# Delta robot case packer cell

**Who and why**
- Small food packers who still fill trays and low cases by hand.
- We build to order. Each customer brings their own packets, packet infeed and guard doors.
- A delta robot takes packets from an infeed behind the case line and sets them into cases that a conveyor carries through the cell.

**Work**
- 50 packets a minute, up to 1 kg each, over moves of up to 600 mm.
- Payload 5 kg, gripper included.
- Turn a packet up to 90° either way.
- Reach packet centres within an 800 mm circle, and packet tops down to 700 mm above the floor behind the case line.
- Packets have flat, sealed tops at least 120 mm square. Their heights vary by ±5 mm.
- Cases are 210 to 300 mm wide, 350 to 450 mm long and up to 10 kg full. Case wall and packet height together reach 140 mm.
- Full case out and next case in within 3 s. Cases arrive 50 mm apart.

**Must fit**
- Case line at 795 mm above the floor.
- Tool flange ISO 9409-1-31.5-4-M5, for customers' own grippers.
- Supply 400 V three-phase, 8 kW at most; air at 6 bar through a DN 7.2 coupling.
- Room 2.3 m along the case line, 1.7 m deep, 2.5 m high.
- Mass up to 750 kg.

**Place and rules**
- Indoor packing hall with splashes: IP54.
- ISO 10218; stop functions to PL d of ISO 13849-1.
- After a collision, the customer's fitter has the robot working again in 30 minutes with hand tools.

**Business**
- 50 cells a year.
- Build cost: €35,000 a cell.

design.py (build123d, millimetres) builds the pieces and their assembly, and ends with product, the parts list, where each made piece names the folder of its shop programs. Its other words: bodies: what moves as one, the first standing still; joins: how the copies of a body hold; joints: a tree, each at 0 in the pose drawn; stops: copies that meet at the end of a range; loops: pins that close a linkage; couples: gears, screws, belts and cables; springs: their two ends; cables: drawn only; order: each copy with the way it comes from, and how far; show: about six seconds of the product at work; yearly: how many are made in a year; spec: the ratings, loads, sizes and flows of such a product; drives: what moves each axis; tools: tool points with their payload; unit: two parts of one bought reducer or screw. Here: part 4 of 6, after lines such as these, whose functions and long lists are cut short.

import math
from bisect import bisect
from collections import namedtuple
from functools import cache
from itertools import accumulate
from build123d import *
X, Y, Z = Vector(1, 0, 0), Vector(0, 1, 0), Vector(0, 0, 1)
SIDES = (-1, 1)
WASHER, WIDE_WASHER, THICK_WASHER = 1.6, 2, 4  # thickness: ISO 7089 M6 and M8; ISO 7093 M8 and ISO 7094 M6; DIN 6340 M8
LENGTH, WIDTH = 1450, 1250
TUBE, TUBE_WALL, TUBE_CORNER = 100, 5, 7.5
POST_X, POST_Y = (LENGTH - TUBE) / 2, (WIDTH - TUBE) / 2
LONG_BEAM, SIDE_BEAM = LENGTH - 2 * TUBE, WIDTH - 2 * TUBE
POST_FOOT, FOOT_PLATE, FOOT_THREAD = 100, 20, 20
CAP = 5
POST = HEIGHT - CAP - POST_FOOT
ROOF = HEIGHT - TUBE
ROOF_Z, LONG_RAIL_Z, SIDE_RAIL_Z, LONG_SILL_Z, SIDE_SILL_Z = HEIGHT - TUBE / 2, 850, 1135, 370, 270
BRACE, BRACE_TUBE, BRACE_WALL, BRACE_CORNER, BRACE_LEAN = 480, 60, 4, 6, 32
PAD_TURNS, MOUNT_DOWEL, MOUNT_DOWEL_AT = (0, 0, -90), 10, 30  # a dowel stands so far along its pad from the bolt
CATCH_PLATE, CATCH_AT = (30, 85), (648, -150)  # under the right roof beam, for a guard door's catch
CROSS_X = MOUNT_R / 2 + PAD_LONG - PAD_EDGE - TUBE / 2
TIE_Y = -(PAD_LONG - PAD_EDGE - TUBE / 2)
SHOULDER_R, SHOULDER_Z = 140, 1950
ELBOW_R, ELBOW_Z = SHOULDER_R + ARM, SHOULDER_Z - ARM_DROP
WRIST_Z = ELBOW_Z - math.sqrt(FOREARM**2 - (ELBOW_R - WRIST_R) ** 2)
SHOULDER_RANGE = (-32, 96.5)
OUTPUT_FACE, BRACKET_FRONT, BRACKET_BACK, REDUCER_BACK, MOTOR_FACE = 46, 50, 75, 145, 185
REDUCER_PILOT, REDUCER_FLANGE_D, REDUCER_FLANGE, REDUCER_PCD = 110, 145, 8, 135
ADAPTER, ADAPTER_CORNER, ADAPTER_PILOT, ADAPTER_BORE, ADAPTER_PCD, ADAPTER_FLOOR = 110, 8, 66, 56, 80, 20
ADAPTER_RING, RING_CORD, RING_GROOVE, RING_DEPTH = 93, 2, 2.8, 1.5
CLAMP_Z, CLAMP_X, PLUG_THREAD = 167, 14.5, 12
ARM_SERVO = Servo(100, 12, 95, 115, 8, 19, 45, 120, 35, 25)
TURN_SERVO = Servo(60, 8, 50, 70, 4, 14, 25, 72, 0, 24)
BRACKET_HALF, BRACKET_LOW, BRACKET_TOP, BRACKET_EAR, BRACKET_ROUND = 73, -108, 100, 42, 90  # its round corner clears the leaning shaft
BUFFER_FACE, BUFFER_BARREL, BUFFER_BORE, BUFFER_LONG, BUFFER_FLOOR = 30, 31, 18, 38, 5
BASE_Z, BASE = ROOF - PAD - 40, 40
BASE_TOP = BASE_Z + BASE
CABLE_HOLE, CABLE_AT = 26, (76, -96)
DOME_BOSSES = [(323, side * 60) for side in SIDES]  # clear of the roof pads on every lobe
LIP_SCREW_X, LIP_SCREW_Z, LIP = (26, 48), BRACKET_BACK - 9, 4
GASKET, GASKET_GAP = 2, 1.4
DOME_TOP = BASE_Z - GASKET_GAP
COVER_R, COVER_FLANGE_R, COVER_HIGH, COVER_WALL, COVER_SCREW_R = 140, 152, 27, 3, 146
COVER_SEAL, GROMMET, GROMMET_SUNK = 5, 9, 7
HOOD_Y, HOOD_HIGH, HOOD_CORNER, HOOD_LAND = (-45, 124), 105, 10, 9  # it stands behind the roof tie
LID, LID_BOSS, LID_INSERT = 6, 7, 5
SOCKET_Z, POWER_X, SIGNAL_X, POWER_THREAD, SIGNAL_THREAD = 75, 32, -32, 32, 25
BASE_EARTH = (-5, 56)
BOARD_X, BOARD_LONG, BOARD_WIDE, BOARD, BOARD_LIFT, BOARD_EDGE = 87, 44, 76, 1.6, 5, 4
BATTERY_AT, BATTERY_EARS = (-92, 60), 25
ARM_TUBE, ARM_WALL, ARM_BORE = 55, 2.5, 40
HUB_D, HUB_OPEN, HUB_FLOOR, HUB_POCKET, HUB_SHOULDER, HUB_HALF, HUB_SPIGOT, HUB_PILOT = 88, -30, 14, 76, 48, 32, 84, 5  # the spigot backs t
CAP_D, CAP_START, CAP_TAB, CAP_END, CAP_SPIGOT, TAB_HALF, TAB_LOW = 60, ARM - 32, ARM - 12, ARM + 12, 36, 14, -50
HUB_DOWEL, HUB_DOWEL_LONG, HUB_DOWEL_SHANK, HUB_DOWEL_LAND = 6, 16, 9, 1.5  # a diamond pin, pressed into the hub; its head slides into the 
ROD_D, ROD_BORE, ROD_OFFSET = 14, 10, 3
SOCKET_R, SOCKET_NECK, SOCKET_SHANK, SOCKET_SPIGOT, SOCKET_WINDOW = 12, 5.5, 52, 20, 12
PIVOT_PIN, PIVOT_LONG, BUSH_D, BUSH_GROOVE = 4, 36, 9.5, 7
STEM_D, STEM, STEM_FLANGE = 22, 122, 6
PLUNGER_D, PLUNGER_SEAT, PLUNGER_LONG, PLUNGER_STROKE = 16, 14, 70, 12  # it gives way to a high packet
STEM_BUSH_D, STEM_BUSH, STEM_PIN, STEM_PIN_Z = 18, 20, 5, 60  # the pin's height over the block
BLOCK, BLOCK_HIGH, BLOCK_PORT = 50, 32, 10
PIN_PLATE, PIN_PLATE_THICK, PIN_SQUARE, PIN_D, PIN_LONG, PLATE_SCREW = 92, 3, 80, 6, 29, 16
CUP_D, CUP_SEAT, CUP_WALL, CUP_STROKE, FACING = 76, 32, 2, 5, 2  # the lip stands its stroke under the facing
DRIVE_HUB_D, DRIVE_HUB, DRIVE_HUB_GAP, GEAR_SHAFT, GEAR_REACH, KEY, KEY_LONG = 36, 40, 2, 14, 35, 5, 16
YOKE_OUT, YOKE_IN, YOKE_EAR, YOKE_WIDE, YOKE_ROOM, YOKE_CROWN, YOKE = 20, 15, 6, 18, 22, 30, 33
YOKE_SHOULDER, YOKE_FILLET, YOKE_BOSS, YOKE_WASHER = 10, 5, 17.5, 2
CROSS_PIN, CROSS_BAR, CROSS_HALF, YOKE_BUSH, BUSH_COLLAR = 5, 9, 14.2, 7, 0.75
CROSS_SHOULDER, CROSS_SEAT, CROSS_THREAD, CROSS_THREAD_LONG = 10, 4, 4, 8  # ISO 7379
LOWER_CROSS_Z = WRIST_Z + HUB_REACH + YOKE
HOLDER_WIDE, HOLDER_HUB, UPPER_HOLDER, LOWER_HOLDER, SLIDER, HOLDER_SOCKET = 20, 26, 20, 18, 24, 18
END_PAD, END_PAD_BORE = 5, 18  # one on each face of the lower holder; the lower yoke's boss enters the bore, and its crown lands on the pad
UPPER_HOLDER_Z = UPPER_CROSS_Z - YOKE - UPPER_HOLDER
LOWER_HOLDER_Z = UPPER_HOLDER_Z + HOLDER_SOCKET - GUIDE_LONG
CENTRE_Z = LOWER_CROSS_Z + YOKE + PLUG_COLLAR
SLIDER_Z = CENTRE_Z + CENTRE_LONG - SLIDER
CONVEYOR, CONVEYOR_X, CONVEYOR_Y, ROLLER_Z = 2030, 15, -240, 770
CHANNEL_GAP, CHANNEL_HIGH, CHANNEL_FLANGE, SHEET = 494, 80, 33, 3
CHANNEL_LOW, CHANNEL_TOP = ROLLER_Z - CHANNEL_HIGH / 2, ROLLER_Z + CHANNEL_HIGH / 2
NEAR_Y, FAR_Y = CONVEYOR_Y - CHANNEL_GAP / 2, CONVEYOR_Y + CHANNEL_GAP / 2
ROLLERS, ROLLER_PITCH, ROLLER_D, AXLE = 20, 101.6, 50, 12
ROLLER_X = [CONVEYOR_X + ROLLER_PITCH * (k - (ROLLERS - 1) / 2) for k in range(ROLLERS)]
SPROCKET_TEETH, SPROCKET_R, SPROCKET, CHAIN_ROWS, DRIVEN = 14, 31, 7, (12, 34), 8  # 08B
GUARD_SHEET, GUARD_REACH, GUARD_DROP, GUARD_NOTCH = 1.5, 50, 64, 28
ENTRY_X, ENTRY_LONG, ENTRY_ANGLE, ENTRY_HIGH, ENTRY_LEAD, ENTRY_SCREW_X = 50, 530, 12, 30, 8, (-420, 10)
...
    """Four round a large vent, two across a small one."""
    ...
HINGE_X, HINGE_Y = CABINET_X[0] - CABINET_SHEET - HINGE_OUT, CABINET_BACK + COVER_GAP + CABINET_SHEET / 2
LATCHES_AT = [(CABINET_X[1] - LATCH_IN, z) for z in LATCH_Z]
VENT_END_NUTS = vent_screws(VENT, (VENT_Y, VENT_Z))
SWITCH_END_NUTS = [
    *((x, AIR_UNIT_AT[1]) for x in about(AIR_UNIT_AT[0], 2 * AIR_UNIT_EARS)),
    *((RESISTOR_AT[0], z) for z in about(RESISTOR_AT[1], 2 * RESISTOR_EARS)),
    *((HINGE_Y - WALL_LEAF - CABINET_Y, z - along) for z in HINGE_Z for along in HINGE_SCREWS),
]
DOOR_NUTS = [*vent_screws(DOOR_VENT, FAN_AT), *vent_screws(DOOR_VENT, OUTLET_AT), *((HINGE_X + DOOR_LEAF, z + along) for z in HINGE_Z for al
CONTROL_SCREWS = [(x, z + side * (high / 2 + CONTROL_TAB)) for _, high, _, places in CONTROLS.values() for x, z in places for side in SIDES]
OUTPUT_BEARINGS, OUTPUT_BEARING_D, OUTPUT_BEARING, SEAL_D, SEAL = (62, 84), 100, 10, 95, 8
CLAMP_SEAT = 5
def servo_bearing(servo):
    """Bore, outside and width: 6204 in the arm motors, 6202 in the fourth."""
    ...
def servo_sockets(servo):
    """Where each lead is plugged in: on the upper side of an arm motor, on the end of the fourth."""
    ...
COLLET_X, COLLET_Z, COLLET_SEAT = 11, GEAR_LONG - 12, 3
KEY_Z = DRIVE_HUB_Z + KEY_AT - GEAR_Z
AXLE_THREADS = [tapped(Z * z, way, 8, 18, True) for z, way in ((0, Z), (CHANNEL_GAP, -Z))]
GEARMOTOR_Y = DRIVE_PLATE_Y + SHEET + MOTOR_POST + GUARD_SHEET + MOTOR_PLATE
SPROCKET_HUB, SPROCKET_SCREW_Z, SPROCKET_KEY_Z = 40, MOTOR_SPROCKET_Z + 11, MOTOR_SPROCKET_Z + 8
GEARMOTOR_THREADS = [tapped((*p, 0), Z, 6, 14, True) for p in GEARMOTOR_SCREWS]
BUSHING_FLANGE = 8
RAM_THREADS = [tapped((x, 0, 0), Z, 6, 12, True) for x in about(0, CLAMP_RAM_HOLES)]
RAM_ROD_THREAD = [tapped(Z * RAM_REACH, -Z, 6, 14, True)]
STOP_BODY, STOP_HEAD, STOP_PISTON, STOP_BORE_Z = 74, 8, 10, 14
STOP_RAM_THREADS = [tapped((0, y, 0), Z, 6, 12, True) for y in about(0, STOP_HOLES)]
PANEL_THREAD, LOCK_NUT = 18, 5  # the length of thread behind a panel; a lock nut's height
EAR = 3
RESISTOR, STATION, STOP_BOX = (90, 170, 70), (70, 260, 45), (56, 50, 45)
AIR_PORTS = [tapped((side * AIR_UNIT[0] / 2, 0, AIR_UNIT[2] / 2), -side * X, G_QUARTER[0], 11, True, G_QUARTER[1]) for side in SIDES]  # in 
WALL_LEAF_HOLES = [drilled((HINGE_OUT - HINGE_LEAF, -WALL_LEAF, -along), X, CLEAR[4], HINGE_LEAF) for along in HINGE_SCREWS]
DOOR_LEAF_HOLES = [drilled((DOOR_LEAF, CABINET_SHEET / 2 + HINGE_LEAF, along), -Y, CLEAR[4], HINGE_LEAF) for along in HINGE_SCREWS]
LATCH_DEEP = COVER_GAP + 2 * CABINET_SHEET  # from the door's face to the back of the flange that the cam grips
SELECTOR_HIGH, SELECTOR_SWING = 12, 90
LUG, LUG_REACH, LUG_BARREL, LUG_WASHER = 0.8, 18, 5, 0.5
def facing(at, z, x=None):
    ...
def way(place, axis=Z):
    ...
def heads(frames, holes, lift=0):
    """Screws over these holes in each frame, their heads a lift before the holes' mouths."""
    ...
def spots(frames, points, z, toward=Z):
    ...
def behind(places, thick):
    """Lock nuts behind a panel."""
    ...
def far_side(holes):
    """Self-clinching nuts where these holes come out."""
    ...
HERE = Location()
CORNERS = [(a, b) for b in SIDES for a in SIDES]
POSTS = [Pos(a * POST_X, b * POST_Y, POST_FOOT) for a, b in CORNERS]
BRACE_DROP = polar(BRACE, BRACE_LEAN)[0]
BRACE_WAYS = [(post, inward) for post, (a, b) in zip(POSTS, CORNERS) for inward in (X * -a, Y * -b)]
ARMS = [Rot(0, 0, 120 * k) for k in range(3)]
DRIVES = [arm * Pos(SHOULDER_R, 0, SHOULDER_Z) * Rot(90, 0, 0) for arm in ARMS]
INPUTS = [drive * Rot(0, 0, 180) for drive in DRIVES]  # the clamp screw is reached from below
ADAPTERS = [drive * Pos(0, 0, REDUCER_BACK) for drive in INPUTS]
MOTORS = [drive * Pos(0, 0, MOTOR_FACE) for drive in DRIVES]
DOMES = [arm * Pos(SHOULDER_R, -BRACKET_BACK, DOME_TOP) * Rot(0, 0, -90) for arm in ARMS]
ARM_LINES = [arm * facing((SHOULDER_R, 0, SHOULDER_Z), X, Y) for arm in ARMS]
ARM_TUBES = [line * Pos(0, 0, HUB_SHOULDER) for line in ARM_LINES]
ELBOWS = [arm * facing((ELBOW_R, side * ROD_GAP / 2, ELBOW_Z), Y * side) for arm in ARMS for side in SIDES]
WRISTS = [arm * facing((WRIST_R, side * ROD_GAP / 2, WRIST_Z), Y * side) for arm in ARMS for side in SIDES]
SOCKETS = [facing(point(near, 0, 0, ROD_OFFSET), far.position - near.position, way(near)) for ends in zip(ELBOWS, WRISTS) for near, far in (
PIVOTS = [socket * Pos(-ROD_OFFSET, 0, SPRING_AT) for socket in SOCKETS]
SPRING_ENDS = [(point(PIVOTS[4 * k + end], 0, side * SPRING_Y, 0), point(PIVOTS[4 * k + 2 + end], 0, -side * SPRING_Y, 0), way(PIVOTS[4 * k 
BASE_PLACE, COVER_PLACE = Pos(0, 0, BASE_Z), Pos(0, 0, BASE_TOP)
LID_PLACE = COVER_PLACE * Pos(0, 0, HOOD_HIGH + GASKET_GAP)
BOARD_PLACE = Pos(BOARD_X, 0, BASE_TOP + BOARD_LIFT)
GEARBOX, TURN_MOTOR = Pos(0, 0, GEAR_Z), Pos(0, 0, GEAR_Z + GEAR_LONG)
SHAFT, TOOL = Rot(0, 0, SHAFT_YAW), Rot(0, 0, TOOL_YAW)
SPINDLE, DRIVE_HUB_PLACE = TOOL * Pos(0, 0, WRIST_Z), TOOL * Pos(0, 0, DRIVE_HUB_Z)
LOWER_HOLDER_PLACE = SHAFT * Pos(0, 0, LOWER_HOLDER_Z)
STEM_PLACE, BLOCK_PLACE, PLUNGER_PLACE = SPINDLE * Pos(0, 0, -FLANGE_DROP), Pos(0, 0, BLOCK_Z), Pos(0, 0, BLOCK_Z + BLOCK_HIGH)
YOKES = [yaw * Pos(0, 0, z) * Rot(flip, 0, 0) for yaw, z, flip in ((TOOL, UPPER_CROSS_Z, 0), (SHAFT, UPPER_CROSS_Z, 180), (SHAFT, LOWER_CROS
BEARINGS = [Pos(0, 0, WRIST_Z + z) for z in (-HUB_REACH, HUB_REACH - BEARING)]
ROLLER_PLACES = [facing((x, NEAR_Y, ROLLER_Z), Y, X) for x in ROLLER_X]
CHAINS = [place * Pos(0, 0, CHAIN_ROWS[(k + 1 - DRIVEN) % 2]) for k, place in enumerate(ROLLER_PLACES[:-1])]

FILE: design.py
LOOPS = [k for k in range(ROLLERS - 1) if k != DRIVEN]
CHAIN_WHEELS = ((0, 0), (ROLLER_PITCH, 0))
DRIVE_WHEELS = (*CHAIN_WHEELS, (GEARMOTOR_X - ROLLER_X[DRIVEN], ROLLER_Z - GEARMOTOR_Z))
LEGS = [(x, side) for x in LEG_X for side in SIDES]
LEG_PLATES = [Pos(x, CONVEYOR_Y + side * LEG_Y, CHANNEL_LOW - LEG_PLATE) * Rot(0, 0, 90 - 90 * side) for x, side in LEGS]
GEARMOTOR = facing((GEARMOTOR_X, GEARMOTOR_Y, GEARMOTOR_Z), Y, X)
MOTOR_PLATE_PLACE = facing(GEARMOTOR.position, -Y, X)
MOTOR_POSTS = [facing((x, DRIVE_PLATE_Y + SHEET, MOTOR_POST_Z), Y) for x in about(GEARMOTOR_X, 2 * SLOT_X)]
RAILS = [facing((x, DRIVE_PLATE_Y + SHEET, RAIL_Z), Y) for x in RAIL_X]
CARRIAGE_PLACE = facing((0, CLAMP_Y + CARRIAGE / 2, 0), -Y, X)
CLAMP_RAM = facing((CLAMP_RAM_X, DRIVE_PLATE_Y + SHEET, CLAMP_RAM_Z), Y, -X)
STOP_PLACE = Pos(STOP_X, STOP_Y, STOP_FLOOR)
BLADE_PLACE = STOP_PLACE * Pos(0, 0, STOP_RAM_HIGH) * Rot(0, 0, -90)
CABINET_ENDS = [facing((x, CABINET_Y, 0), X, Y) for x in (CABINET_X[0] - CABINET_SHEET, CABINET_X[1])]
PANEL_PLACE = facing((0, PANEL_Y, 0), -Y, X)
CABINET_COVER = facing((0, CABINET_BACK + COVER_GAP + CABINET_SHEET, 0), -Y, X)
STUDS = [Pos(*BODY_EARTH, CABINET_Z[0]) * Rot(0, 0, 180), CABINET_COVER * Pos(*COVER_EARTH) * Rot(0, 0, -90), facing((CONVEYOR_EARTH_X, FAR_Y, ROLLER_Z), Y, X)]
LUGS = [  # base plate, mounting panel and frame by screws; cabinet, its cover and the conveyor by studs
    COVER_PLACE * Pos(*BASE_EARTH) * Rot(0, 0, 90),
    PANEL_PLACE * facing((*PANEL_EARTH, 0), -Z, X),
    facing((FRAME_EARTH[0], POST_Y - TUBE / 2, FRAME_EARTH[1]), -Y, X),
    *(stud * Pos(0, 0, sheet) for stud, sheet in zip(STUDS, (CABINET_SHEET, CABINET_SHEET, SHEET))),
]
HOOD_SOCKETS = [facing((x, HOOD_Y[1], BASE_TOP + SOCKET_Z), Y) for x in (POWER_X, SIGNAL_X)]
GLANDS = {name: facing((x, POST_Y - TUBE / 2, z), -Y) for name, (x, z, _) in ROOF_GLANDS.items()}
HINGES = [Pos(HINGE_X, HINGE_Y, z) for z in HINGE_Z]


def outside(wall, *at):
    """On the outer face of the cabinet's door or of its left end."""
    return wall * facing((*at[:2], 0), -Z, X)


ISOLATOR = outside(CABINET_ENDS[0], *ISOLATOR_AT)
LATCHES = [outside(CABINET_COVER, *at) for at in LATCHES_AT]
VENTS = [outside(CABINET_COVER, *FAN_AT), outside(CABINET_COVER, *OUTLET_AT), CABINET_ENDS[1] * Pos(VENT_Y, VENT_Z, CABINET_SHEET)]
STATION_PLACE = facing((-LENGTH / 2, STATION_Y, SIDE_RAIL_Z), -X, Z)
BUTTONS = {name: STATION_PLACE * Pos(0, y, STATION[2]) for name, y in STATION_BUTTONS.items()}
STATION_LEAD_Z = SIDE_RAIL_Z - 24
DOOR_CLIP = CABINET_COVER * Pos(-250, 380, CABINET_SHEET) * Rot(0, 0, -90)
FLOOR_CLIP = Pos(-130, CABINET_BACK - 23, CABINET_Z[0] + CABINET_SHEET)
UNITS = {  # place, half the distance between the screws
    "Valve terminal": (facing((sum(VALVE_X) / 2, REAR_PLATE_Y, VALVE_Z), Y, Z), (VALVE_X[1] - VALVE_X[0]) / 2),
    "Air service unit": (CABINET_ENDS[0] * facing((*AIR_UNIT_AT, 0), -Z, Y), AIR_UNIT_EARS),
    "Braking resistor": (outside(CABINET_ENDS[0], *RESISTOR_AT), RESISTOR_EARS),
    "Vacuum ejector": (facing((EJECTOR_X, TIE_Y + TUBE / 2, ROOF_Z), Y, Z), EJECTOR_EARS),
    "Terminal box": (facing((BOX_X, POST_Y - TUBE / 2, BOX_Z), -Y, X), BOX_EARS),
    "Control station": (STATION_PLACE, STATION_EARS),
    "Stop box": (facing((STOP_BOX_X, FAR_Y + SHEET, ROLLER_Z), Y, Z), STOP_BOX_EARS),
}
NUTS_M4 = {
    "Rear plate": far_side(REAR_PLATE_HOLES[2:4]),
    "Far channel": far_side(FAR_NUTS_M4),
    "Cabinet switch end": spots(CABINET_ENDS[:1], SWITCH_END_NUTS, CABINET_SHEET),
    "Cabinet vent end": spots(CABINET_ENDS[1:], VENT_END_NUTS, 0, -Z),
    "Cabinet cover": spots([CABINET_COVER], DOOR_NUTS, CABINET_SHEET),
}
HOSE_ARM, HOSE_ROD = 1, 3  # the rear arm and one of its rods carry the hose


def ear_screws(place, ears):
    return [place * Pos(0, side * ears, EAR) for side in SIDES]


def lifted(places, lift=WASHER):
    """Screws on the washers that lie at these places."""
    return [place * Pos(0, 0, lift) for place in places]


def along_x(y, z):
    return facing((-LONG_BEAM / 2, y, z), X, Y)


def along_y(x, z):
    return facing((x, -SIDE_BEAM / 2, z), Y, X)


LEG_SEATS = [plate * facing(h.at - Z * LEG_PLATE, -Z) for plate in LEG_PLATES for h in LEG_PLATE_HOLES]
AXLE_SEATS = [place * facing(h.at - h.along * SHEET, -h.along) for h in AXLE_THREADS for place in ROLLER_PLACES]
RAIL_SEATS, POST_SEATS, RAM_SEATS = heads(RAILS, RAIL_HOLES, SHEET), heads(MOTOR_POSTS, MOTOR_POST_HOLES[:1], SHEET), heads([CLAMP_RAM], RAM_THREADS, SHEET)
BUFFER_POSTS = spots([BASE_PLACE], BASE_BUFFER_POSTS, 0, -Z)
BUFFERS = heads(DRIVES, WEDGE_THREAD) + lifted(BUFFER_POSTS, BUFFER_POST)
CABINET_SEATS = [facing((x, CABINET_Y + CABINET_SHEET, z), Y) for x, z in CABINET_BOLTS]
CAM_SEATS = spots(LATCHES, [(0, 0)], -LATCH_DEEP - LATCH_CAM[2], -Z)
YOKE_SEATS = [yoke * facing(Z * YOKE_ROOM, -Z) for yoke in YOKES]
PLACES = {
    # Frame
    "Front left post": POSTS[:1],
    "Front right post": POSTS[1:2],
    "Rear left post": POSTS[2:3],
    "Rear right post": POSTS[3:],
    "Long beam": [along_x(-POST_Y, z) for z in (ROOF_Z, LONG_RAIL_Z, LONG_SILL_Z)] + [along_x(POST_Y, LONG_RAIL_Z)],
    "Cable beam": [along_x(POST_Y, ROOF_Z)],
    "Cabinet beam": [along_x(POST_Y, LONG_SILL_Z)],
    "Side beam": [along_y(x, z) for x, z in ((-POST_X, ROOF_Z), (-POST_X, SIDE_SILL_Z), (POST_X, ROOF_Z), (POST_X, SIDE_RAIL_Z), (POST_X, SIDE_SILL_Z), (CROSS_X, ROOF_Z))],
    "Station rail": [along_y(-POST_X, SIDE_RAIL_Z)],
    "Catch plate": [Pos(*CATCH_AT, ROOF - CAP)],
    "Hand hole plug": heads([along_x(POST_Y, ROOF_Z)], BEAM_HAND_HOLES) + heads(POSTS[3:], POST_HAND_HOLES),
    "Roof tie": [along_x(TIE_Y, ROOF_Z)],
    "Knee brace": [post * facing(inward * (TUBE / 2) + Z * (ROOF - BRACE_DROP - POST_FOOT), Z, inward) * Rot(0, BRACE_LEAN, 0) for post, inward in BRACE_WAYS],
    "Post cap": [post * Pos(0, 0, POST) for post in POSTS[:3]],
    "Post plug": [POSTS[3] * Pos(0, 0, POST)],
    "Foot plate": [post * Pos(0, 0, -FOOT_PLATE) for post in POSTS],
    "Levelling foot": [Pos(a * POST_X, b * POST_Y, 0) * Rot(0, 0, 90 - 90 * a) for a, b in CORNERS],
    "Foot nut": [post * Pos(0, 0, -FOOT_PLATE - 18) for post in POSTS],
    "Roof pad": [Pos(*p, BASE_TOP) * Rot(0, 0, turn) for p, turn in zip(BASE_MOUNTS, PAD_TURNS)],
    "Mount dowel": [Pos(*p, BASE_TOP - 12) for p in BASE_DOWELS],
    "Mount washer": [Pos(*p, ROOF) for p in BASE_MOUNTS],
    "Mount bolt": [Pos(*p, ROOF + 3) for p in BASE_MOUNTS],
    "Conveyor leg": [Pos(x, CONVEYOR_Y + side * LEG_Y, LEG_FOOT) for x, side in LEGS],
    "Leg plate": LEG_PLATES,
    "Cross tie": [facing((x, CONVEYOR_Y - CROSS_TIE / 2, CROSS_TIE_Z), Y, X) for x in LEG_X],
    "Long tie": [facing((CONVEYOR_X - LONG_TIE / 2, CONVEYOR_Y + LEG_Y, LONG_TIE_Z), X, Y)],
    # Base and arm drives
    "Base plate": [BASE_PLACE],
    "Drive bracket": DRIVES,
    "Bracket dowel": [Pos(*p, BASE_Z + BRACKET_SEAT - 12) for p in BASE_BRACKET_DOWELS],
    "Bracket screw": spots([HERE], BASE_BRACKET_SCREWS, BASE_TOP),
    "Buffer post": BUFFER_POSTS,
    "Buffer block": DRIVES,
    "Buffer block screw": heads(DRIVES, WEDGE_HOLES),
    "Arm buffer": BUFFERS,
    "Buffer screw": lifted(BUFFERS, BUFFER_FLOOR),
    "Reducer housing": DRIVES,
    "Reducer output": DRIVES,
    "Reducer input": INPUTS,
    "Reducer bearing": [drive * Pos(0, 0, z) for drive in DRIVES for z in OUTPUT_BEARINGS],
    "Reducer lip seal": [drive * Pos(0, 0, BRACKET_FRONT + 2) for drive in DRIVES],
    "Reducer screw": spots(DRIVES, ring(REDUCER_PCD, 8), BRACKET_BACK + REDUCER_FLANGE),
    "Adapter O-ring": [adapter * Pos(0, 0, RING_DEPTH / 2) for adapter in ADAPTERS],
    "Motor adapter": ADAPTERS,
    "Adapter screw": spots(ADAPTERS, ring(ADAPTER_PCD, 4, 45), ADAPTER_FLOOR),
    "Hub clamp screw": [drive * facing((CLAMP_X, CLAMP_SEAT, CLAMP_Z), Y) for drive in INPUTS],
    "Adapter plug": [drive * facing((CLAMP_X, ADAPTER / 2, CLAMP_Z), Y) for drive in INPUTS],
    "Arm motor stator": MOTORS,
    "Arm motor rotor": MOTORS,
    "Arm motor bearing": [motor * Pos(0, 0, z) for motor in MOTORS for z in (2, ARM_SERVO.stator - servo_bearing(ARM_SERVO)[2] - 2)],
    "Arm motor brake": MOTORS,
    "Arm motor encoder": MOTORS,
    "Arm motor screw": spots(MOTORS, ring(ARM_SERVO.pcd, 4, 45), ARM_SERVO.plate),
    "Motor power plug": [motor * servo_sockets(servo)["power"].location for motor, servo in zip([*MOTORS, TURN_MOTOR], [*[ARM_SERVO] * 3, TURN_SERVO])],
    "Encoder plug": [motor * servo_sockets(servo)["encoder"].location for motor, servo in zip([*MOTORS, TURN_MOTOR], [*[ARM_SERVO] * 3, TURN_SERVO])],
    "Brake plug": [motor * servo_sockets(ARM_SERVO)["brake"].location for motor in MOTORS],
    "Drive dome": DOMES,
    "Dome end wall": DOMES,
    "Dome rim": DOMES,
    "Dome tab": [dome * Pos(0, 0, SHOULDER_Z + BRACKET_LOW - LIP - DOME_TOP) for dome in DOMES],
    "Dome gasket": DOMES,  # gaskets are drawn as thick as they are cut
    "Dome insert": spots(DOMES, DOME_BOSSES, GASKET_GAP),
    "Dome screw": spots([BASE_PLACE], BASE_DOME_SCREWS, BASE),
    "Dome lip screw": heads(DRIVES, BRACKET_HOLES[-2:], LIP),
    "Top cover": [COVER_PLACE],
    "Top cover screw": spots([COVER_PLACE], COVER_SCREWS, LIP),
    "Cover gasket": [COVER_PLACE * Pos(0, 0, GASKET_GAP - GASKET)],
    "Lead grommet": [arm * Pos(*CABLE_AT, BASE_TOP - GROMMET_SUNK) for arm in ARMS],
    "Lid insert": spots([LID_PLACE], LID_SCREWS, 0),
    "Lid gasket": [COVER_PLACE * Pos(0, 0, HOOD_HIGH)],
    "Cover lid": [LID_PLACE],
    "Motor cap": [LID_PLACE * Pos(0, 0, LID)],
    "Lid screw": spots([LID_PLACE], LID_SCREWS, LID),
    "Brake board": [BOARD_PLACE],
    "Board spacer": spots([BOARD_PLACE], BOARD_HOLES, -BOARD_LIFT),
    "Board screw": spots([BOARD_PLACE], BOARD_HOLES, BOARD),
    "Encoder battery": [Pos(*BATTERY_AT, BASE_TOP)],
    "Battery screw": ear_screws(Pos(*BATTERY_AT, BASE_TOP), BATTERY_EARS),
    "Power socket": HOOD_SOCKETS[:1],
    "Signal socket": HOOD_SOCKETS[1:],
    "Power trunk plug": [HOOD_SOCKETS[0] * Pos(0, 0, 4)],
    "Signal trunk plug": [HOOD_SOCKETS[1] * Pos(0, 0, 4)],
    # Upper arms and forearms
    "Arm hub": DRIVES,
    "Hub dowel": spots(DRIVES, OUTPUT_HOLES[:1], OUTPUT_FACE - HUB_DOWEL_SHANK),
    "Hub screw": spots(DRIVES, OUTPUT_HOLES[1:], OUTPUT_FACE - HUB_FLOOR, -Z),
    "Arm tube": ARM_TUBES,
    "Arm tube screw": heads(ARM_TUBES, ARM_TUBE_HOLES),
    "Elbow cap": ARM_LINES,
    "Elbow crosspiece": [arm * facing((ELBOW_R, 0, ELBOW_Z), Y) for arm in ARMS],
    "Ball stud": ELBOWS + WRISTS,
    "Forearm tube": [socket * Pos(0, 0, SOCKET_SHANK) for socket in SOCKETS[::2]],
    "Rod socket": SOCKETS,
    "Socket liner": [socket * facing((-ROD_OFFSET, 0, 0), X) for socket in SOCKETS],
    "Spring pin": [pivot * facing((0, -PIVOT_LONG / 2, 0), Y) for pivot in PIVOTS],
    "Spring bush": [pivot * facing((0, 0, 0), Y * side) for pivot in PIVOTS for side in SIDES],
    "Forearm spring": [facing(start, end - start, along) for start, end, along in SPRING_ENDS],
    "Arm hose clip": [ARM_LINES[HOSE_ARM] * Pos(0, 0, z) for z in (170, 300)],
    "Rod hose clip": [SOCKETS[2 * HOSE_ROD] * Pos(0, 0, z) for z in (160, 470, 780)],
    # Rotation drive and telescopic shaft
    "Gearbox screw": heads([BASE_PLACE], BASE_GEAR_SCREWS),
    "Gearbox case": [GEARBOX],
    "Gearbox output": [GEARBOX * TOOL],
    "Gearbox input": [GEARBOX],
    "Collet screw": [GEARBOX * facing((COLLET_X, COLLET_SEAT, COLLET_Z), Y)],
    "Rotation motor stator": [TURN_MOTOR],
    "Rotation motor rotor": [TURN_MOTOR],
    "Rotation motor bearing": [TURN_MOTOR * Pos(0, 0, z) for z in (2, TURN_SERVO.stator - servo_bearing(TURN_SERVO)[2] - 2)],
    "Rotation motor encoder": [TURN_MOTOR],
    "Rotation motor screw": spots([TURN_MOTOR], ring(TURN_SERVO.pcd, 4, 45), TURN_SERVO.plate),
    "Shaft key": [GEARBOX * TOOL * Pos(GEAR_SHAFT / 2 - 3 + KEY / 2, 0, KEY_Z), GEARMOTOR * Pos(GEARMOTOR_SHAFT / 2 - 3 + KEY / 2, 0, SPROCKET_KEY_Z)],
    "Drive hub": [DRIVE_HUB_PLACE],
    "Drive hub screw": heads([DRIVE_HUB_PLACE], HUB_SCREW_HOLES[1:2]),
    "Yoke": YOKES,
    "Yoke bush": [yoke * facing(X * (side * YOKE_IN), X * side) for yoke in YOKES for side in SIDES],
    "Yoke washer": YOKE_SEATS,
    "Draw screw": lifted(YOKE_SEATS[:1], YOKE_WASHER),
    "Yoke screw": lifted(YOKE_SEATS[1:], YOKE_WASHER),
    "Joint cross": YOKES[::2],
    "Cross pin": [yoke * facing(X * side * (CROSS_HALF - CROSS_SEAT + CROSS_SHOULDER), X * side) for yoke in YOKES for side in SIDES],
    "Upper holder": [SHAFT * Pos(0, 0, UPPER_HOLDER_Z)],
    "Telescope rod": spots([SHAFT], GUIDES, LOWER_HOLDER_Z),
    "Lower holder": [LOWER_HOLDER_PLACE],
    "Pinch screw": heads([LOWER_HOLDER_PLACE], PINCH_WAYS),
    "Telescope pad": [Pos(0, 0, z) for z in (LOWER_HOLDER_Z - END_PAD, LOWER_HOLDER_Z + LOWER_HOLDER)],
    "Centre bush": [Pos(0, 0, LOWER_HOLDER_Z)],
    "Telescope slider": [SHAFT * Pos(0, 0, SLIDER_Z)],
    "Slider bush": spots([SHAFT], GUIDES, SLIDER_Z + 0.5),
    "Centre tube": [Pos(0, 0, CENTRE_Z)],
    "Tube plug": [SHAFT * Pos(0, 0, CENTRE_Z)],
    # Platform and gripper
    "Platform": [Pos(0, 0, WRIST_Z)],
    "Spindle bearing outer ring": BEARINGS,
    "Spindle bearing inner ring": BEARINGS,
    "Bearing spacer": [SPINDLE],
    "Tool spindle": [SPINDLE],
    "Flange dowel": spots([STEM_PLACE], [FLANGE_DOWEL], -STEM_FLANGE),
    "Gripper stem": [STEM_PLACE],
    "Flange screw": spots([STEM_PLACE], FLANGE_SCREWS, -STEM_FLANGE, -Z),
    "Stem bush": [STEM_PLACE * Pos(0, 0, STEM_END + k * STEM_BUSH) for k in (1, 0)],
    "Stem pin": [PLUNGER_PLACE * facing((0, -STEM_D / 2, STEM_PIN_Z), Y)],
    "Plunger spring": [PLUNGER_PLACE * Pos(0, 0, PLUNGER_LONG)],
    "Gripper plunger": [PLUNGER_PLACE],
    "Vacuum block": [BLOCK_PLACE],
    "Block screw": heads([BLOCK_PLACE], BLOCK_HOLES[-1:]),
    "Hose fitting": [BLOCK_PLACE * facing((BLOCK / 2, 0, BLOCK_PORT), X, Z)],
    "Pin plate": [BLOCK_PLACE],
    "Pin plate screw": spots([BLOCK_PLACE], PLATE_SCREWS, -PIN_PLATE_THICK, -Z),
    "Gripper pillar": spots([BLOCK_PLACE], PILLARS, -PIN_PLATE_THICK),
    "Packet plate": [BLOCK_PLACE * Pos(0, 0, -PIN_PLATE_THICK - PIN_LONG)],
    "Packet facing": [BLOCK_PLACE * Pos(0, 0, -2 * PIN_PLATE_THICK - PIN_LONG - FACING)],
    "Pillar screw": spots([BLOCK_PLACE], PILLARS, 0),
    "Cup holder": [BLOCK_PLACE],
    "Suction cup": [BLOCK_PLACE],
    # Conveyor
    "Near channel": [HERE],
    "Far channel": [HERE],
    "Clinch nut M6": far_side(NEAR_NUTS_M6 + FAR_NUTS_M6),
    "Clinch nut M5": far_side(NEAR_NUTS_M5),
    "Clinch nut M4": [place for places in NUTS_M4.values() for place in places],
    "Leg washer": LEG_SEATS,
    "Leg screw": lifted(LEG_SEATS, WIDE_WASHER),
    "Roller axle": ROLLER_PLACES,
    "Roller": ROLLER_PLACES,
    "Axle washer": AXLE_SEATS,
    "Axle screw": lifted(AXLE_SEATS),
    "Roller chain": [CHAINS[k] for k in LOOPS],
    "Drive chain": [CHAINS[DRIVEN]],
    "Chain guard": [HERE],
    "Infeed tray": [HERE],
    "Chain tray": [HERE],
    "Tray screw": heads([HERE], TRAY_HOLES[-1] + TRAY_HOLES[1]),
    "Entry guide": [Pos(ENTRY_X, ENTRY_Y, CHANNEL_TOP + GUARD_SHEET) * Rot(0, 0, ENTRY_ANGLE)],
    "Guard screw": [Pos(x, NEAR_HOLE_Y, CHANNEL_TOP + GUARD_SHEET + SHEET * (x in ENTRY_SCREW_X)) for x in TOP_SCREW_X],
    "Drive plate": [HERE],
    "Rear plate": [HERE],
    "Stop bracket": [HERE],

    "Hanger screw": [facing(h.at - Z * h.depth, -Z) for h in DRIVE_PLATE_HOLES[-2:] + REAR_PLATE_HOLES[-2:] + STOP_BRACKET_HOLES[:2]],
    "Motor post": MOTOR_POSTS,
    "Motor plate": [MOTOR_PLATE_PLACE],
    "Chain shroud": [MOTOR_PLATE_PLACE * Pos(0, 0, MOTOR_PLATE)],
    "Drive plate washer": POST_SEATS + RAM_SEATS,
    "Motor post screw": lifted(POST_SEATS) + heads(MOTOR_POSTS, MOTOR_POST_HOLES[1:], GUARD_SHEET + MOTOR_PLATE),
    "Gearmotor case": [GEARMOTOR],
    "Gearmotor shaft": [GEARMOTOR],
    "Gearmotor screw": heads([GEARMOTOR], GEARMOTOR_THREADS, MOTOR_PLATE),
    "Motor sprocket": [GEARMOTOR],
    "Sprocket screw": [GEARMOTOR * facing((GEARMOTOR_SHAFT / 2 - 3 + KEY + 10, 0, SPROCKET_SCREW_Z), X)],
    "Clamp rod": RAILS,
    "Clamp rod washer": RAIL_SEATS,
    "Clamp rod screw": lifted(RAIL_SEATS),
    "Clamp carriage": [CARRIAGE_PLACE],
    "Linear bushing": spots([CARRIAGE_PLACE], [(x, RAIL_Z) for x in RAIL_X], CARRIAGE),
    "Bushing screw": spots([CARRIAGE_PLACE], BUSHING_SCREWS, CARRIAGE + BUSHING_FLANGE),
    "Clamp cylinder": [CLAMP_RAM],
    "Clamp piston": [CLAMP_RAM],
    "Cylinder screw": lifted(RAM_SEATS) + heads([STOP_PLACE], STOP_RAM_THREADS, STOP_SHEET),
    "Piston arm": [HERE],
    "Piston screw": heads([HERE], RAM_ARM_HOLES[:2]) + heads([CLAMP_RAM], RAM_ROD_THREAD, RAM_ARM_SHEET),
    "Clamp post": [Pos(x, CLAMP_Y, CARRIAGE_Z[1]) for x in CLAMP_POST_X],
    "Clamp plate": [HERE],
    "Clamp plate screw": heads([HERE], JAW_HOLES),
    "Stop cylinder": [STOP_PLACE],
    "Stop piston": [STOP_PLACE],
    "Stop blade": [BLADE_PLACE],
    "Blade screw": heads([BLADE_PLACE], BLADE_HOLES),
    "Photo-eye": [Pos(STOP_X, EYE_Y, STOP_FLOOR)],
    # Cabinet, air and cable ways
    "Cabinet body": [HERE],
    "Cabinet switch end": CABINET_ENDS[:1],
    "Cabinet vent end": CABINET_ENDS[1:],
    "Rivet nut": [facing((x, CABINET_Y, z), Y) for x, z in CABINET_BOLTS],
    "Panel stud": [facing((x, CABINET_Y, z), Y) for x, z in PANEL_STUDS],
    "Panel spacer": spots([PANEL_PLACE], PANEL_STUDS, PANEL),
    "Mounting panel": [PANEL_PLACE],
    "Panel nut": spots([PANEL_PLACE], PANEL_STUDS, 0, -Z),
    "Cabinet washer": CABINET_SEATS,
    "Cabinet bolt": lifted(CABINET_SEATS, THICK_WASHER),
    **{name: [facing((x, PANEL_Y, z), Y, X) for x, z in places] for name, (*_, places) in CONTROLS.items()},
    "Control screw": spots([PANEL_PLACE], CONTROL_SCREWS, -EAR, -Z),
    "Cabinet cover": [CABINET_COVER],
    "Cabinet seal": [CABINET_COVER * Pos(0, 0, CABINET_SHEET)],  # drawn at its free height; hinges and latches squeeze it by 30%
    "Hinge wall leaf": HINGES,
    "Hinge door leaf": HINGES,
    "Hinge screw": heads(HINGES, WALL_LEAF_HOLES) + heads(HINGES, DOOR_LEAF_HOLES),
    "Latch housing": LATCHES,
    "Latch spindle": LATCHES,
    "Latch cam": LATCHES,
    "Cam washer": CAM_SEATS,
    "Cam screw": lifted(CAM_SEATS),
    "Filter fan": VENTS[:1],
    "Door filter": VENTS[1:2],
    "Outlet filter": VENTS[2:],
    "Vent screw": spots(VENTS[:2], vent_screws(DOOR_VENT), 6) + spots(VENTS[2:], vent_screws(VENT), 6),
    "Emergency stop button": [Pos(*STOP_BUTTON_AT, CABINET_Z[1]), BUTTONS["stop"], UNITS["Stop box"][0] * Pos(0, 0, STOP_BOX[2])],
    "Start button": [BUTTONS["start"]],
    "Halt button": [BUTTONS["halt"]],
    "Mode selector": [BUTTONS["mode"]],
    "Mode key": [BUTTONS["mode"]],
    "Brake release button": [BUTTONS["release"]],
    "Stop contact block": [Pos(*STOP_BUTTON_AT, CABINET_Z[1] - CABINET_SHEET)],
    "Reset button": [Pos(*RESET_AT, CABINET_Z[1])],
    "Isolator switch block": [ISOLATOR * Pos(0, 0, -CABINET_SHEET)],
    "Main isolator": [ISOLATOR],
    "Isolator handle": [ISOLATOR],
    "Mains inlet": [outside(CABINET_ENDS[0], *INLET_AT)],
    **{name: [outside(CABINET_ENDS[0], *at)] for name, at in SOCKETS_AT.items()},
    "Cabinet gland": [outside(CABINET_ENDS[0], *at) for at in CABINET_GLANDS.values()],
    "Cable clip": [
        *(facing((-LENGTH / 2, y, STATION_LEAD_Z), -X, Y) for y in (0, 350)),
        *(facing((-LENGTH / 2, POST_Y, z), -X, Z) for z in (900, 550)),
        facing((-540, CABINET_Y, LONG_SILL_Z), Y, X),
    ],
    "Door wire clip": [FLOOR_CLIP, DOOR_CLIP],
    "Earth lug": LUGS,
    "Earth lock washer": [lug * Pos(0, 0, LUG) for lug in LUGS],
    "Earth screw": [lug * Pos(0, 0, LUG + LUG_WASHER) for lug in LUGS[:3]],
    "Earth stud": STUDS,
    "Earth nut": [lug * Pos(0, 0, LUG + LUG_WASHER) for lug in LUGS[3:]],
    "Cable bush": [facing((x, CABINET_Y + CABINET_SHEET, z), Y) for x, z in CABINET_WAYS.values()] + [facing((POST_X - TUBE / 2 + TUBE_WALL, y, z), X) for y, z in ROOF_WAYS.values()] + [UNITS["Terminal box"][0]],
    "Cable tie": [facing((x, CONVEYOR_Y + LEG_Y, LONG_TIE_Z), X, Y) for x in (0, 300, 480)],
    "Power gland": [GLANDS["power"]],
    "Signal gland": [GLANDS["signal"]],
    "Small gland": [GLANDS["lead"], GLANDS["air"], facing((POST_X - TUBE / 2, AIR_GLAND_Y, AIR_GLAND_Z), -X)],
    **{name: [place] for name, (place, _) in UNITS.items()},
    **{name: [UNITS["Air service unit"][0] * facing(port.at, -port.along, -Y)] for name, port in zip(("Air inlet", "Air tee"), AIR_PORTS)},
    "Unit screw": [screw for unit in UNITS.values() for screw in ear_screws(*unit)],
}
PLACES |= {
    "Lock nut M16": behind([place for name in ("Reset button", "Cabinet gland", *list(SOCKETS_AT)[:3]) for place in PLACES[name]], CABINET_SHEET),
    "Lock nut M18": behind(PLACES["Photo-eye"], STOP_SHEET),
    "Lock nut M22": behind(LATCHES, CABINET_SHEET),
    "Lock nut M25": behind(PLACES["Signal socket"], COVER_WALL) + behind(PLACES["Pendant socket"], CABINET_SHEET),
    "Lock nut M32": behind(PLACES["Power socket"], COVER_WALL) + behind(PLACES["Mains inlet"], CABINET_SHEET),
}


# ---------------------------------------------------------------- Names of copies
def every(*names):
    return [f"{name}-{k + 1}" for name in names for k in range(len(PLACES[name]))]


def some(name, *numbers):
    return [f"{name}-{k + 1}" for k in numbers]


def share(k, parts, *names):
    """The copies of each name that belong to one of several like units."""
    return [copy for name in names for n in [len(PLACES[name]) // parts] for copy in some(name, *range(k * n, k * n + n))]


def unit_screws(*names):
    return [copy for name in names for copy in share(list(UNITS).index(name), len(UNITS), "Unit screw")]


def nuts_in(sheet):
    """The self-clinching M4 nuts of one piece."""
    hosts = [name for name, places in NUTS_M4.items() for _ in places]
    return [copy for copy, host in zip(every("Clinch nut M4"), hosts) if host == sheet]


def place_of(copy):
    name, _, number = copy.rpartition("-")
    return PLACES[name][int(number) - 1]


def pairs(first, second, kind):
    """Joins between two lists of copies, the shorter one spread evenly over the longer."""
    count = max(len(first), len(second))
    return [[first[k * len(first) // count], second[k * len(second) // count], kind] for k in range(count)]


# ---------------------------------------------------------------- Pieces
STEEL, ALUMINIUM, STAINLESS = "mild steel S235", "aluminium 6061-T6", "stainless steel 304"
WHITE, RED, BLACK, DARK, CARBON = "#e4e4e0 paint", "#b01e2e paint", "#151517 paint", "blackened steel", "#121214 plastic"
REDUCER = "planetary reducer, size 110, 31:1, flange output on two preloaded bearings, 270 N m nominal, 480 N m accelerating, 800 N m in an emergency stop, 3 arcmin"
ARM_MOTOR = "AC servo motor 400 V 1.5 kW, 4.8 N m, 14.3 N m peak, 3000 rpm, with 24 V brake 8 N m and 23-bit absolute encoder"
ROTATION_MOTOR = "AC servo motor 400 V 400 W, 1.27 N m, 3.8 N m peak, 3000 rpm, with 23-bit absolute encoder"
GEARBOX_NAME = "planetary gearbox, size 60, 10:1, 15 N m, with clamping collet"
ROLLER = "conveyor roller 50 x 494 on ball bearings, with two 08B sprockets of 14 teeth"
GEARMOTOR_NAME = "three-phase geared motor 400 V 120 W, 15:1, 90 rpm, 10 N m"
CLAMP_CYLINDER = "air cylinder ISO 6432, bore 16, stroke 160, 6 bar, with rear flange, rod coupling and position sensors"
ISOLATOR_NAME = "handle of the main isolator switch, lockable, with detents at off and on"
STOP_CYLINDER = "twin-piston air cylinder, 2 x bore 16, stroke 40, 6 bar, with position sensors"
SPINDLE_BEARING = "sealed angular contact ball bearing 7202 B, 15 x 35 x 11, matched in pairs for a light preload"
HINGE_NAME = "cabinet hinge, zinc die-cast, with a stop at 120 degrees"
LATCH_NAME = "quarter-turn cabinet latch for a double-bit key, with detents at open and shut, IP65"
BUTTON_NAME = "push button 16 mm, momentary, 24 V 5 A"
SELECTOR_NAME = "key selector switch 22 mm, three positions with detents, the key comes out in each"
CUP_NAME = "flat suction cup 76 mm, silicone, on a holder with a G1/8 nipple"


def made(folder, material, finish, **more):
    return {"folder": folder, "material": material, "finish": finish, **more}


def bought(name, finish=None, grams=None, threads=None, **more):
    return {key: value for key, value in {"bought": name, "finish": finish, "grams": grams, "threads": threads, **more}.items() if value}


def female(holes, outside=False):
    return [{"male": outside, "d": h.d, "pitch": h.pitch, "from": h.at, "to": h.at + h.along * h.depth} for h in holes if h.kind == "tap"]


def male(shanks):
    return female(shanks, True)


def panel_thread(d, length=PANEL_THREAD, pitch=GLAND_PITCH):
    return male([tapped((0, 0, 0), -Z, d, length, pitch=pitch)])


def nut_thread(d, length=LOCK_NUT, pitch=GLAND_PITCH):
    return female([tapped((0, 0, 0), Z if length > 0 else -Z, d, abs(length), pitch=pitch)])


# ---------------------------------------------------------------- Bodies, joins and joints
ARM_PIECES = ("Reducer output", "Arm hub", "Hub dowel", "Hub screw", "Arm tube", "Arm tube screw", "Elbow cap", "Elbow crosspiece")
ROD_PIECES = ("Forearm tube", "Rod socket", "Socket liner", "Spring pin", "Spring bush")
YOKE_PIECES = [share(k, 4, "Yoke", "Yoke bush", "Yoke washer") + [screw] for k, screw in enumerate(every("Draw screw", "Yoke screw"))]
CROSS_PIECES = ("Joint cross", "Cross pin")
LATCH_PIECES = ("Latch spindle", "Latch cam", "Cam washer", "Cam screw")
DOOR_PIECES = ("Cabinet cover", "Cabinet seal", "Hinge door leaf", "Latch housing", "Lock nut M22", "Filter fan", "Door filter")
DOOR_EARTH = some("Earth stud", 1) + some("Earth lug", 4) + some("Earth lock washer", 4) + some("Earth nut", 1)
STEM_PIECES = ("Flange dowel", "Gripper stem", "Flange screw", "Stem bush", "Stem pin", "Plunger spring")
GRIPPER_PIECES = ("Gripper plunger", "Vacuum block", "Block screw", "Hose fitting", "Pin plate", "Pin plate screw", "Gripper pillar", "Packet plate", "Packet facing", "Pillar screw", "Cup holder", "Suction cup")
BODIES = {
    "frame": every("Front left post"),
    **{f"arm {k + 1}": share(k, 3, *ARM_PIECES) + share(k, 6, "Ball stud") + (every("Arm hose clip") if k == HOSE_ARM else []) for k in range(3)},
    **{f"rotor {k + 1}": share(k, 3, "Arm motor rotor", "Reducer input", "Hub clamp screw") for k in range(3)},
    **{f"rod {k + 1}": share(k, 6, *ROD_PIECES) + ([] if k % 2 else share(k // 2, 3, "Forearm spring")) + (every("Rod hose clip") if k == HOSE_ROD else []) for k in range(6)},
    "platform": every("Platform", "Spindle bearing outer ring") + share(1, 2, "Ball stud"),
    "rotor 4": every("Rotation motor rotor", "Gearbox input", "Collet screw"),
    "drive yoke": every("Gearbox output", "Drive hub", "Drive hub screw") + some("Shaft key", 0) + YOKE_PIECES[0],
    "upper cross": share(0, 2, *CROSS_PIECES),
    "upper shaft": every("Upper holder", "Telescope rod", "Lower holder", "Pinch screw", "Centre bush", "Telescope pad") + YOKE_PIECES[1],
    "lower shaft": every("Telescope slider", "Slider bush", "Centre tube", "Tube plug") + YOKE_PIECES[2],
    "lower cross": share(1, 2, *CROSS_PIECES),
    "tool": every("Tool spindle", "Spindle bearing inner ring", "Bearing spacer", *STEM_PIECES) + YOKE_PIECES[3],
    "gripper": every(*GRIPPER_PIECES),
    "conveyor shaft": every("Gearmotor shaft", "Motor sprocket", "Sprocket screw") + some("Shaft key", 1),
    **{f"roller {k + 1}": some("Roller", k) for k in range(ROLLERS)},
    "clamp": every("Clamp carriage", "Linear bushing", "Bushing screw", "Clamp piston", "Piston arm", "Piston screw", "Clamp post", "Clamp plate", "Clamp plate screw"),
    "stop": every("Stop piston", "Stop blade", "Blade screw"),
    "isolator handle": every("Isolator handle"),
    "mode key": every("Mode key"),
    "door": every(*DOOR_PIECES) + nuts_in("Cabinet cover") + share(1, 2, "Hinge screw") + every("Vent screw")[:-2] + some("Door wire clip", 1) + DOOR_EARTH,
    **{f"latch {k + 1}": share(k, 2, *LATCH_PIECES) for k in range(2)},
}

POST_COPIES = every("Front left post", "Front right post", "Rear left post", "Rear right post")
FRONT_BEAMS, REAR_BEAMS = some("Long beam", 0, 1, 2), every("Cable beam") + some("Long beam", 3) + every("Cabinet beam")
LEFT_BEAMS, RIGHT_BEAMS, CROSS_BEAM = ["Side beam-1", "Station rail-1", "Side beam-2"], some("Side beam", 2, 3, 4), some("Side beam", 5)
BRACED_BEAMS = [beam[0] for a, b in CORNERS for beam in (FRONT_BEAMS if b < 0 else REAR_BEAMS, LEFT_BEAMS if a < 0 else RIGHT_BEAMS)]
CABINET_BUSHES, ROOF_BUSHES, BOX_BUSH = some("Cable bush", 0, 1, 2), some("Cable bush", 3, 4, 5), some("Cable bush", 6)
JOINS = [
    # Cap screws are of class 12.9. Screws have medium thread lock; those that touch plastics have a nylon patch, and earth screws a toothed washer.
    # The frame is MIG welded, and its roof pads are then drilled and reamed through one jig; the cabinet is TIG welded.
    *([beam, POST_COPIES[k], "weld"] for beams, ends in ((FRONT_BEAMS, (0, 1)), (REAR_BEAMS, (2, 3)), (LEFT_BEAMS, (0, 2)), (RIGHT_BEAMS, (1, 3))) for beam in beams for k in ends),
    *pairs(CROSS_BEAM, [FRONT_BEAMS[0], REAR_BEAMS[0]], "weld"),
    *pairs(every("Roof tie"), [LEFT_BEAMS[0], *CROSS_BEAM], "weld"),
    *pairs(every("Roof pad"), [*CROSS_BEAM, *CROSS_BEAM, *every("Roof tie")], "weld"),
    *pairs(every("Knee brace"), POST_COPIES, "weld"),
    *pairs(every("Knee brace"), BRACED_BEAMS, "weld"),
    *pairs(every("Post cap"), POST_COPIES[:3], "weld"),
    *pairs(every("Catch plate"), RIGHT_BEAMS[:1], "weld"),
    *pairs(every("Foot plate"), POST_COPIES, "weld"),
    *pairs(every("Conveyor leg"), [LEFT_BEAMS[2], RIGHT_BEAMS[2]], "weld"),
    *pairs(every("Conveyor leg"), every("Leg plate"), "weld"),
    *pairs(every("Conveyor leg"), every("Cross tie"), "weld"),
    *pairs(some("Conveyor leg", 1, 3), every("Long tie"), "weld"),
    *pairs(every("Cabinet switch end", "Cabinet vent end"), every("Cabinet body"), "weld"),
    # Tubes and crosspieces are bonded with epoxy in a jig.
    *pairs(every("Elbow crosspiece"), every("Elbow cap"), "glue"),
    *pairs(every("Arm tube"), every("Arm hub"), "glue"),
    *pairs(every("Arm tube"), every("Elbow cap"), "glue"),
    *pairs(every("Rod socket"), every("Forearm tube"), "glue"),
    *pairs(every("Telescope rod"), every("Upper holder"), "glue"),
    *pairs(every("Telescope slider", "Tube plug"), every("Centre tube"), "glue"),
    *pairs(every("Telescope pad"), every("Lower holder"), "glue"),
    # A dome's pieces, and the lid and its cap, are bonded with methacrylate in a jig; gaskets, the facing and cable clips are self-adhesive.
    *pairs(every("Dome end wall"), every("Drive dome"), "glue"),
    *pairs(every("Dome rim"), every("Drive dome"), "glue"),
    *pairs(every("Dome rim"), every("Dome end wall"), "glue"),
    *pairs(every("Dome tab"), every("Dome end wall"), "glue"),
    *pairs(every("Motor cap"), every("Cover lid"), "glue"),
    *pairs(every("Dome gasket"), every("Dome rim"), "glue"),
    *pairs(every("Cover gasket", "Lid gasket"), every("Top cover"), "glue"),
    *pairs(every("Cabinet seal"), every("Cabinet cover"), "glue"),
    *pairs(every("Packet facing"), every("Packet plate"), "glue"),
    *pairs(every("Cable clip"), every("Station rail", "Station rail", "Rear left post", "Rear left post", "Cabinet beam"), "glue"),
    *pairs(every("Door wire clip"), every("Cabinet body", "Cabinet cover"), "glue"),
    # The knurled inserts are melted in, and stand proud as the gaskets' stops
    *pairs(every("Dome insert"), every("Dome rim"), "press"),
    *pairs(every("Lid insert"), every("Top cover"), "press"),
    # Self-clinching nuts and studs go in before the sheet is welded or coated. It flows into their grooves and round
    # their knurled heads, which are drawn plain
    *pairs(every("Clinch nut M6"), ["Near channel-1"] * len(NEAR_NUTS_M6) + ["Far channel-1"] * len(FAR_NUTS_M6), "press"),
    *pairs(every("Clinch nut M5"), every("Near channel"), "press"),
    *(join for sheet in NUTS_M4 for join in pairs(nuts_in(sheet), every(sheet), "press")),
    *pairs(every("Panel stud"), every("Cabinet body"), "press"),
    *pairs(every("Earth stud"), every("Cabinet body", "Cabinet cover", "Far channel"), "press"),
    *pairs(every("Rivet nut"), every("Cabinet beam", "Rear right post"), "crimp"),  # upset behind the tube's wall
    # Dowels, bushes and bearings
    *pairs(every("Bracket dowel"), every("Drive bracket"), "press"),
    *pairs(every("Mount dowel"), every("Base plate"), "press"),
    *pairs(every("Hub dowel"), every("Arm hub"), "press"),
    *pairs(every("Socket liner"), every("Rod socket"), "snap"),
    # A grooved pin's three ridges bite into the socket and both bushes; the pin is drawn plain
    *pairs(every("Spring pin"), every("Rod socket"), "press"),
    *pairs(every("Spring bush"), every("Spring pin"), "press"),
    *pairs(every("Yoke bush"), every("Yoke"), "press"),
    *pairs(every("Yoke"), every("Drive hub", "Upper holder", "Tube plug", "Tool spindle"), "press"),
    *pairs(every("Slider bush"), every("Telescope slider"), "snap"),
    *pairs(every("Centre bush"), every("Lower holder"), "snap"),
    *pairs(every("Spindle bearing outer ring"), every("Platform"), "press"),
    *pairs(every("Flange dowel", "Stem bush", "Stem pin"), every("Gripper stem"), "press"),
    *pairs(every("Reducer input", "Gearbox input"), every("Arm motor rotor", "Rotation motor rotor"), "clamp"),
    *pairs(every("Drive hub"), every("Gearbox output"), "clamp"),
    *pairs(every("Lower holder"), every("Telescope rod"), "clamp"),
    *pairs(every("Arm hose clip"), some("Arm tube", HOSE_ARM), "clamp"),
    *pairs(every("Rod hose clip"), some("Forearm tube", HOSE_ROD), "clamp"),
    *pairs(CABINET_BUSHES, every("Cabinet body"), "press"),
    *pairs(ROOF_BUSHES + BOX_BUSH + every("Post plug"), POST_COPIES[3:], "press"),
    *pairs(every("Hand hole plug"), every("Cable beam") * len(BEAM_HAND_HOLES) + POST_COPIES[3:], "press"),
    *pairs(every("Lead grommet"), every("Base plate"), "press"),
    *pairs(every("Cable tie"), every("Long tie"), "tie"),
]


def joint(name, kind, on, moves, place, axis=Z, **more):
    return {"name": name, "type": kind, "on": on, "moves": moves, "at": place.position, "axis": way(place, axis), **more}


# A range is what its own joint can do. The controller keeps the platform where all of them hold, in jogging too, and where the
# gripper clears the cell and the shaft the domes (it may lean 37 degrees): 900 across, down to the rollers at 795, and down to 660
# behind the conveyor; under 700 the cup stays 105 from the rear rail, so that the wrists clear it. The cup rises 155 over the rollers
# on the axis and 165 to 240 over a clamped case; so high may a case's wall and the packet under the cup be together.
# Near the axis the shaft's stroke is shorter than the arms' both ways: the controller holds its yoke 10 off the pad under the
# lower holder, and its slider 20 off the pad on top.
# The buffers stand just past each end of a shoulder's range. They stop an arm at its limited speed, with its rotor, the platform and the
# payload, short of the roof's cross beam. The spindle turns freely; the hose limits the rotation.
# A ball's range is the rod's swing to the side; it turns freely about its stud, and the springs keep it on
CROSS_SWING, BALL_SWING = (-45, 45), 40
TELESCOPE_RANGE = (LOWER_CROSS_Z + YOKE_CROWN - LOWER_HOLDER_Z + END_PAD, SLIDER_Z - LOWER_HOLDER_Z - LOWER_HOLDER - END_PAD)
JOINTS = [
    *(joint(f"shoulder {k + 1}", "hinge", "frame", f"arm {k + 1}", DRIVES[k] * Pos(0, 0, OUTPUT_BEARINGS[0]), -Z, range=SHOULDER_RANGE) for k in range(3)),
    *(joint(f"rotor {k + 1}", "hinge", "frame", f"rotor {k + 1}", MOTORS[k], -Z) for k in range(3)),
    *(joint(f"elbow {k + 1}", "ball", f"arm {k // 2 + 1}", f"rod {k + 1}", ELBOWS[k], range=(-BALL_SWING, BALL_SWING)) for k in range(6)),
    joint("wrist", "ball", "rod 1", "platform", WRISTS[0], range=(-BALL_SWING, BALL_SWING)),
    joint("spindle", "hinge", "platform", "tool", SPINDLE),
    joint("plunger", "slide", "tool", "gripper", PLACES["Stem bush"][0], range=(0, PLUNGER_STROKE)),
    joint("rotation", "hinge", "frame", "drive yoke", GEARBOX, range=(-180, 180)),
    joint("rotor 4", "hinge", "frame", "rotor 4", TURN_MOTOR),
    joint("upper cross pin", "hinge", "drive yoke", "upper cross", YOKES[0], X, range=CROSS_SWING),
    joint("upper yoke pin", "hinge", "upper cross", "upper shaft", YOKES[1], X, range=CROSS_SWING),
    joint("telescope", "slide", "upper shaft", "lower shaft", Pos(0, 0, SLIDER_Z), -Z, range=TELESCOPE_RANGE),
    joint("lower cross pin", "hinge", "lower shaft", "lower cross", YOKES[2], X, range=CROSS_SWING),
    joint("conveyor", "hinge", "frame", "conveyor shaft", GEARMOTOR),
    *(joint(f"roller {k + 1}", "hinge", "frame", f"roller {k + 1}", place) for k, place in enumerate(ROLLER_PLACES)),
    joint("clamp", "slide", "frame", "clamp", PLACES["Linear bushing"][0], -Z, range=CLAMP_RANGE),  # for cases of 190 to 330 across
    joint("stop", "slide", "frame", "stop", STOP_PLACE * Pos(0, 12, STOP_BODY), range=(0, STOP_STROKE)),
    joint("isolator", "hinge", "frame", "isolator handle", ISOLATOR, range=(0, 90), holds_by=every("Isolator handle", "Main isolator")),  # from on to off
    joint("mode", "hinge", "frame", "mode key", BUTTONS["mode"], range=(0, SELECTOR_SWING), holds_by=every("Mode key", "Mode selector")),  # automatic, teach, release
    joint("door", "hinge", "frame", "door", HINGES[0], range=(0, DOOR_SWING), holds_by="hand", after={"latch 1": 90, "latch 2": 90}),
    *(joint(f"latch {k + 1}", "hinge", "door", f"latch {k + 1}", place, range=(0, 90), holds_by=share(k, 2, "Latch spindle", "Latch housing")) for k, place in enumerate(LATCHES)),
]


def chain_couple(k):
    """The drive chain turns two rollers; each of the others follows its neighbour on that side."""
    if k in (DRIVEN, DRIVEN + 1):
        return {"follows": f"roller {k + 1}", "drive": "conveyor", "between": ["Motor sprocket-1", f"Roller-{k + 1}"], "belt": "Drive chain-1"}
    leader = k + 1 if k < DRIVEN else k - 1
    return {"follows": f"roller {k + 1}", "drive": f"roller {leader + 1}", "between": some("Roller", leader, k), "belt": f"Roller chain-{LOOPS.index(min(k, leader)) + 1}"}


# ---------------------------------------------------------------- Order of assembly
def put(copies, toward=None, travel=None):
    return {"put": copies} if toward is None else {"put": copies, "from": toward, "travel": travel}


def fit(copies, travel=40, axis=Z):
    """Steps for screws, pins and bushes that come in along their own axes; those that come the same way share a step."""
    steps = {}
    for copy in copies:
        steps.setdefault(tuple(round(v, 5) for v in way(place_of(copy), axis)), []).append(copy)
    return [put(same, toward, travel) for toward, same in steps.items()]


def fit_singly(copies, travel=40, axis=Z):
    return [step for copy in copies for step in fit([copy], travel, axis)]


def group(name, steps, toward=None, travel=None, path=None):
    """What is built aside, and the step that brings it in."""
    return [{"group": name, "steps": steps}, {"put": [f"@{name}"], "path": path} if path else put([f"@{name}"], toward, travel)]


def frame_steps():
    return [
        put(POST_COPIES[:1]),
        put(FRONT_BEAMS, X, 100),
        put(POST_COPIES[1:2], X, 100),
        put(LEFT_BEAMS + RIGHT_BEAMS + CROSS_BEAM, Y, 100),
        put(every("Roof tie"), Z, 120),
        put(POST_COPIES[2:], Y, 100),
        put(REAR_BEAMS, Y, 120),
        *(step for k, (a, b) in enumerate(CORNERS) for step in (put(some("Knee brace", 2 * k), Y * b, 100), put(some("Knee brace", 2 * k + 1), X * a, 100))),
        put(every("Post cap"), Z, 20),
        put(every("Foot plate"), -Z, 20),
        put(every("Roof pad", "Catch plate"), -Z, 40),
        put(every("Conveyor leg"), Z, 100),
        put(every("Leg plate"), Z, 20),
        put(every("Cross tie"), X, 100),
        put(every("Long tie"), Y, 60),
        *group("feet", [put(every("Levelling foot")), put(every("Foot nut"), Z, 90)], -Z, 70),
    ]


def earthed(k, *path):
    """A lug, its toothed washer, and the screw or nut that holds them."""
    last = some("Earth screw", k) if k < 3 else some("Earth nut", k - 3)
    return [{"put": copy, "path": path} for copy in (some("Earth lug", k), some("Earth lock washer", k), last)]


def arm_steps(k):
    out, side = way(ARM_LINES[k]), way(ARM_LINES[k], X)
    return [
        put(some("Arm hub", k)),
        *fit(some("Hub dowel", k), HUB_DOWEL_LONG),  # the anvil stands in the pocket
        put(some("Arm tube", k), out, HUB_SPIGOT + 5),
        put(some("Elbow cap", k), out, CAP_SPIGOT + 5),
        *fit(share(k, 3, "Arm tube screw"), 12),
        put(some("Elbow crosspiece", k), side, 60),
        *fit(share(k, 6, "Ball stud"), 20),
        *(fit(every("Arm hose clip"), ARM_TUBE, X) if k == HOSE_ARM else []),
    ]


def drive_steps(k):
    back = way(DRIVES[k])
    return [
        put(some("Drive bracket", k)),
        put(share(k, 3, "Bracket dowel"), Z, 20),
        put(share(k, 3, "Reducer housing", "Reducer output", "Reducer input", "Reducer bearing", "Reducer lip seal"), back, 40),
        *fit(share(k, 3, "Reducer screw"), 110),
        *group(f"adapter {k + 1}", [put(some("Motor adapter", k)), put(some("Adapter O-ring", k), -back, 10)], back, 45),
        *fit(share(k, 3, "Adapter screw"), 55),
        put(share(k, 3, "Arm motor stator", "Arm motor rotor", "Arm motor bearing", "Arm motor brake", "Arm motor encoder"), back, 55),
        *fit(share(k, 3, "Arm motor screw"), 200),
        *fit(some("Hub clamp screw", k), 80),
        *fit(some("Adapter plug", k) + some("Motor power plug", k) + some("Brake plug", k) + some("Encoder plug", k), 15),
        *group(f"upper arm {k + 1}", arm_steps(k), -back, 100),
        *fit(share(k, 3, "Hub screw"), 95),
    ]


def yoke_steps(k):
    """A yoke with its bushes is drawn onto its hexagon by the screw inside its arch."""
    inward = -way(YOKES[k])
    bushes = [{"put": [bush], "path": [-8 * way(place_of(bush)), inward * 15]} for bush in share(k, 4, "Yoke bush")]
    return [*group(f"yoke {k + 1}", [put(some("Yoke", k)), *bushes], inward, 15), put(some("Yoke washer", k), inward, 35), put(YOKE_PIECES[k][-1:], inward, 45 if k else 70)]
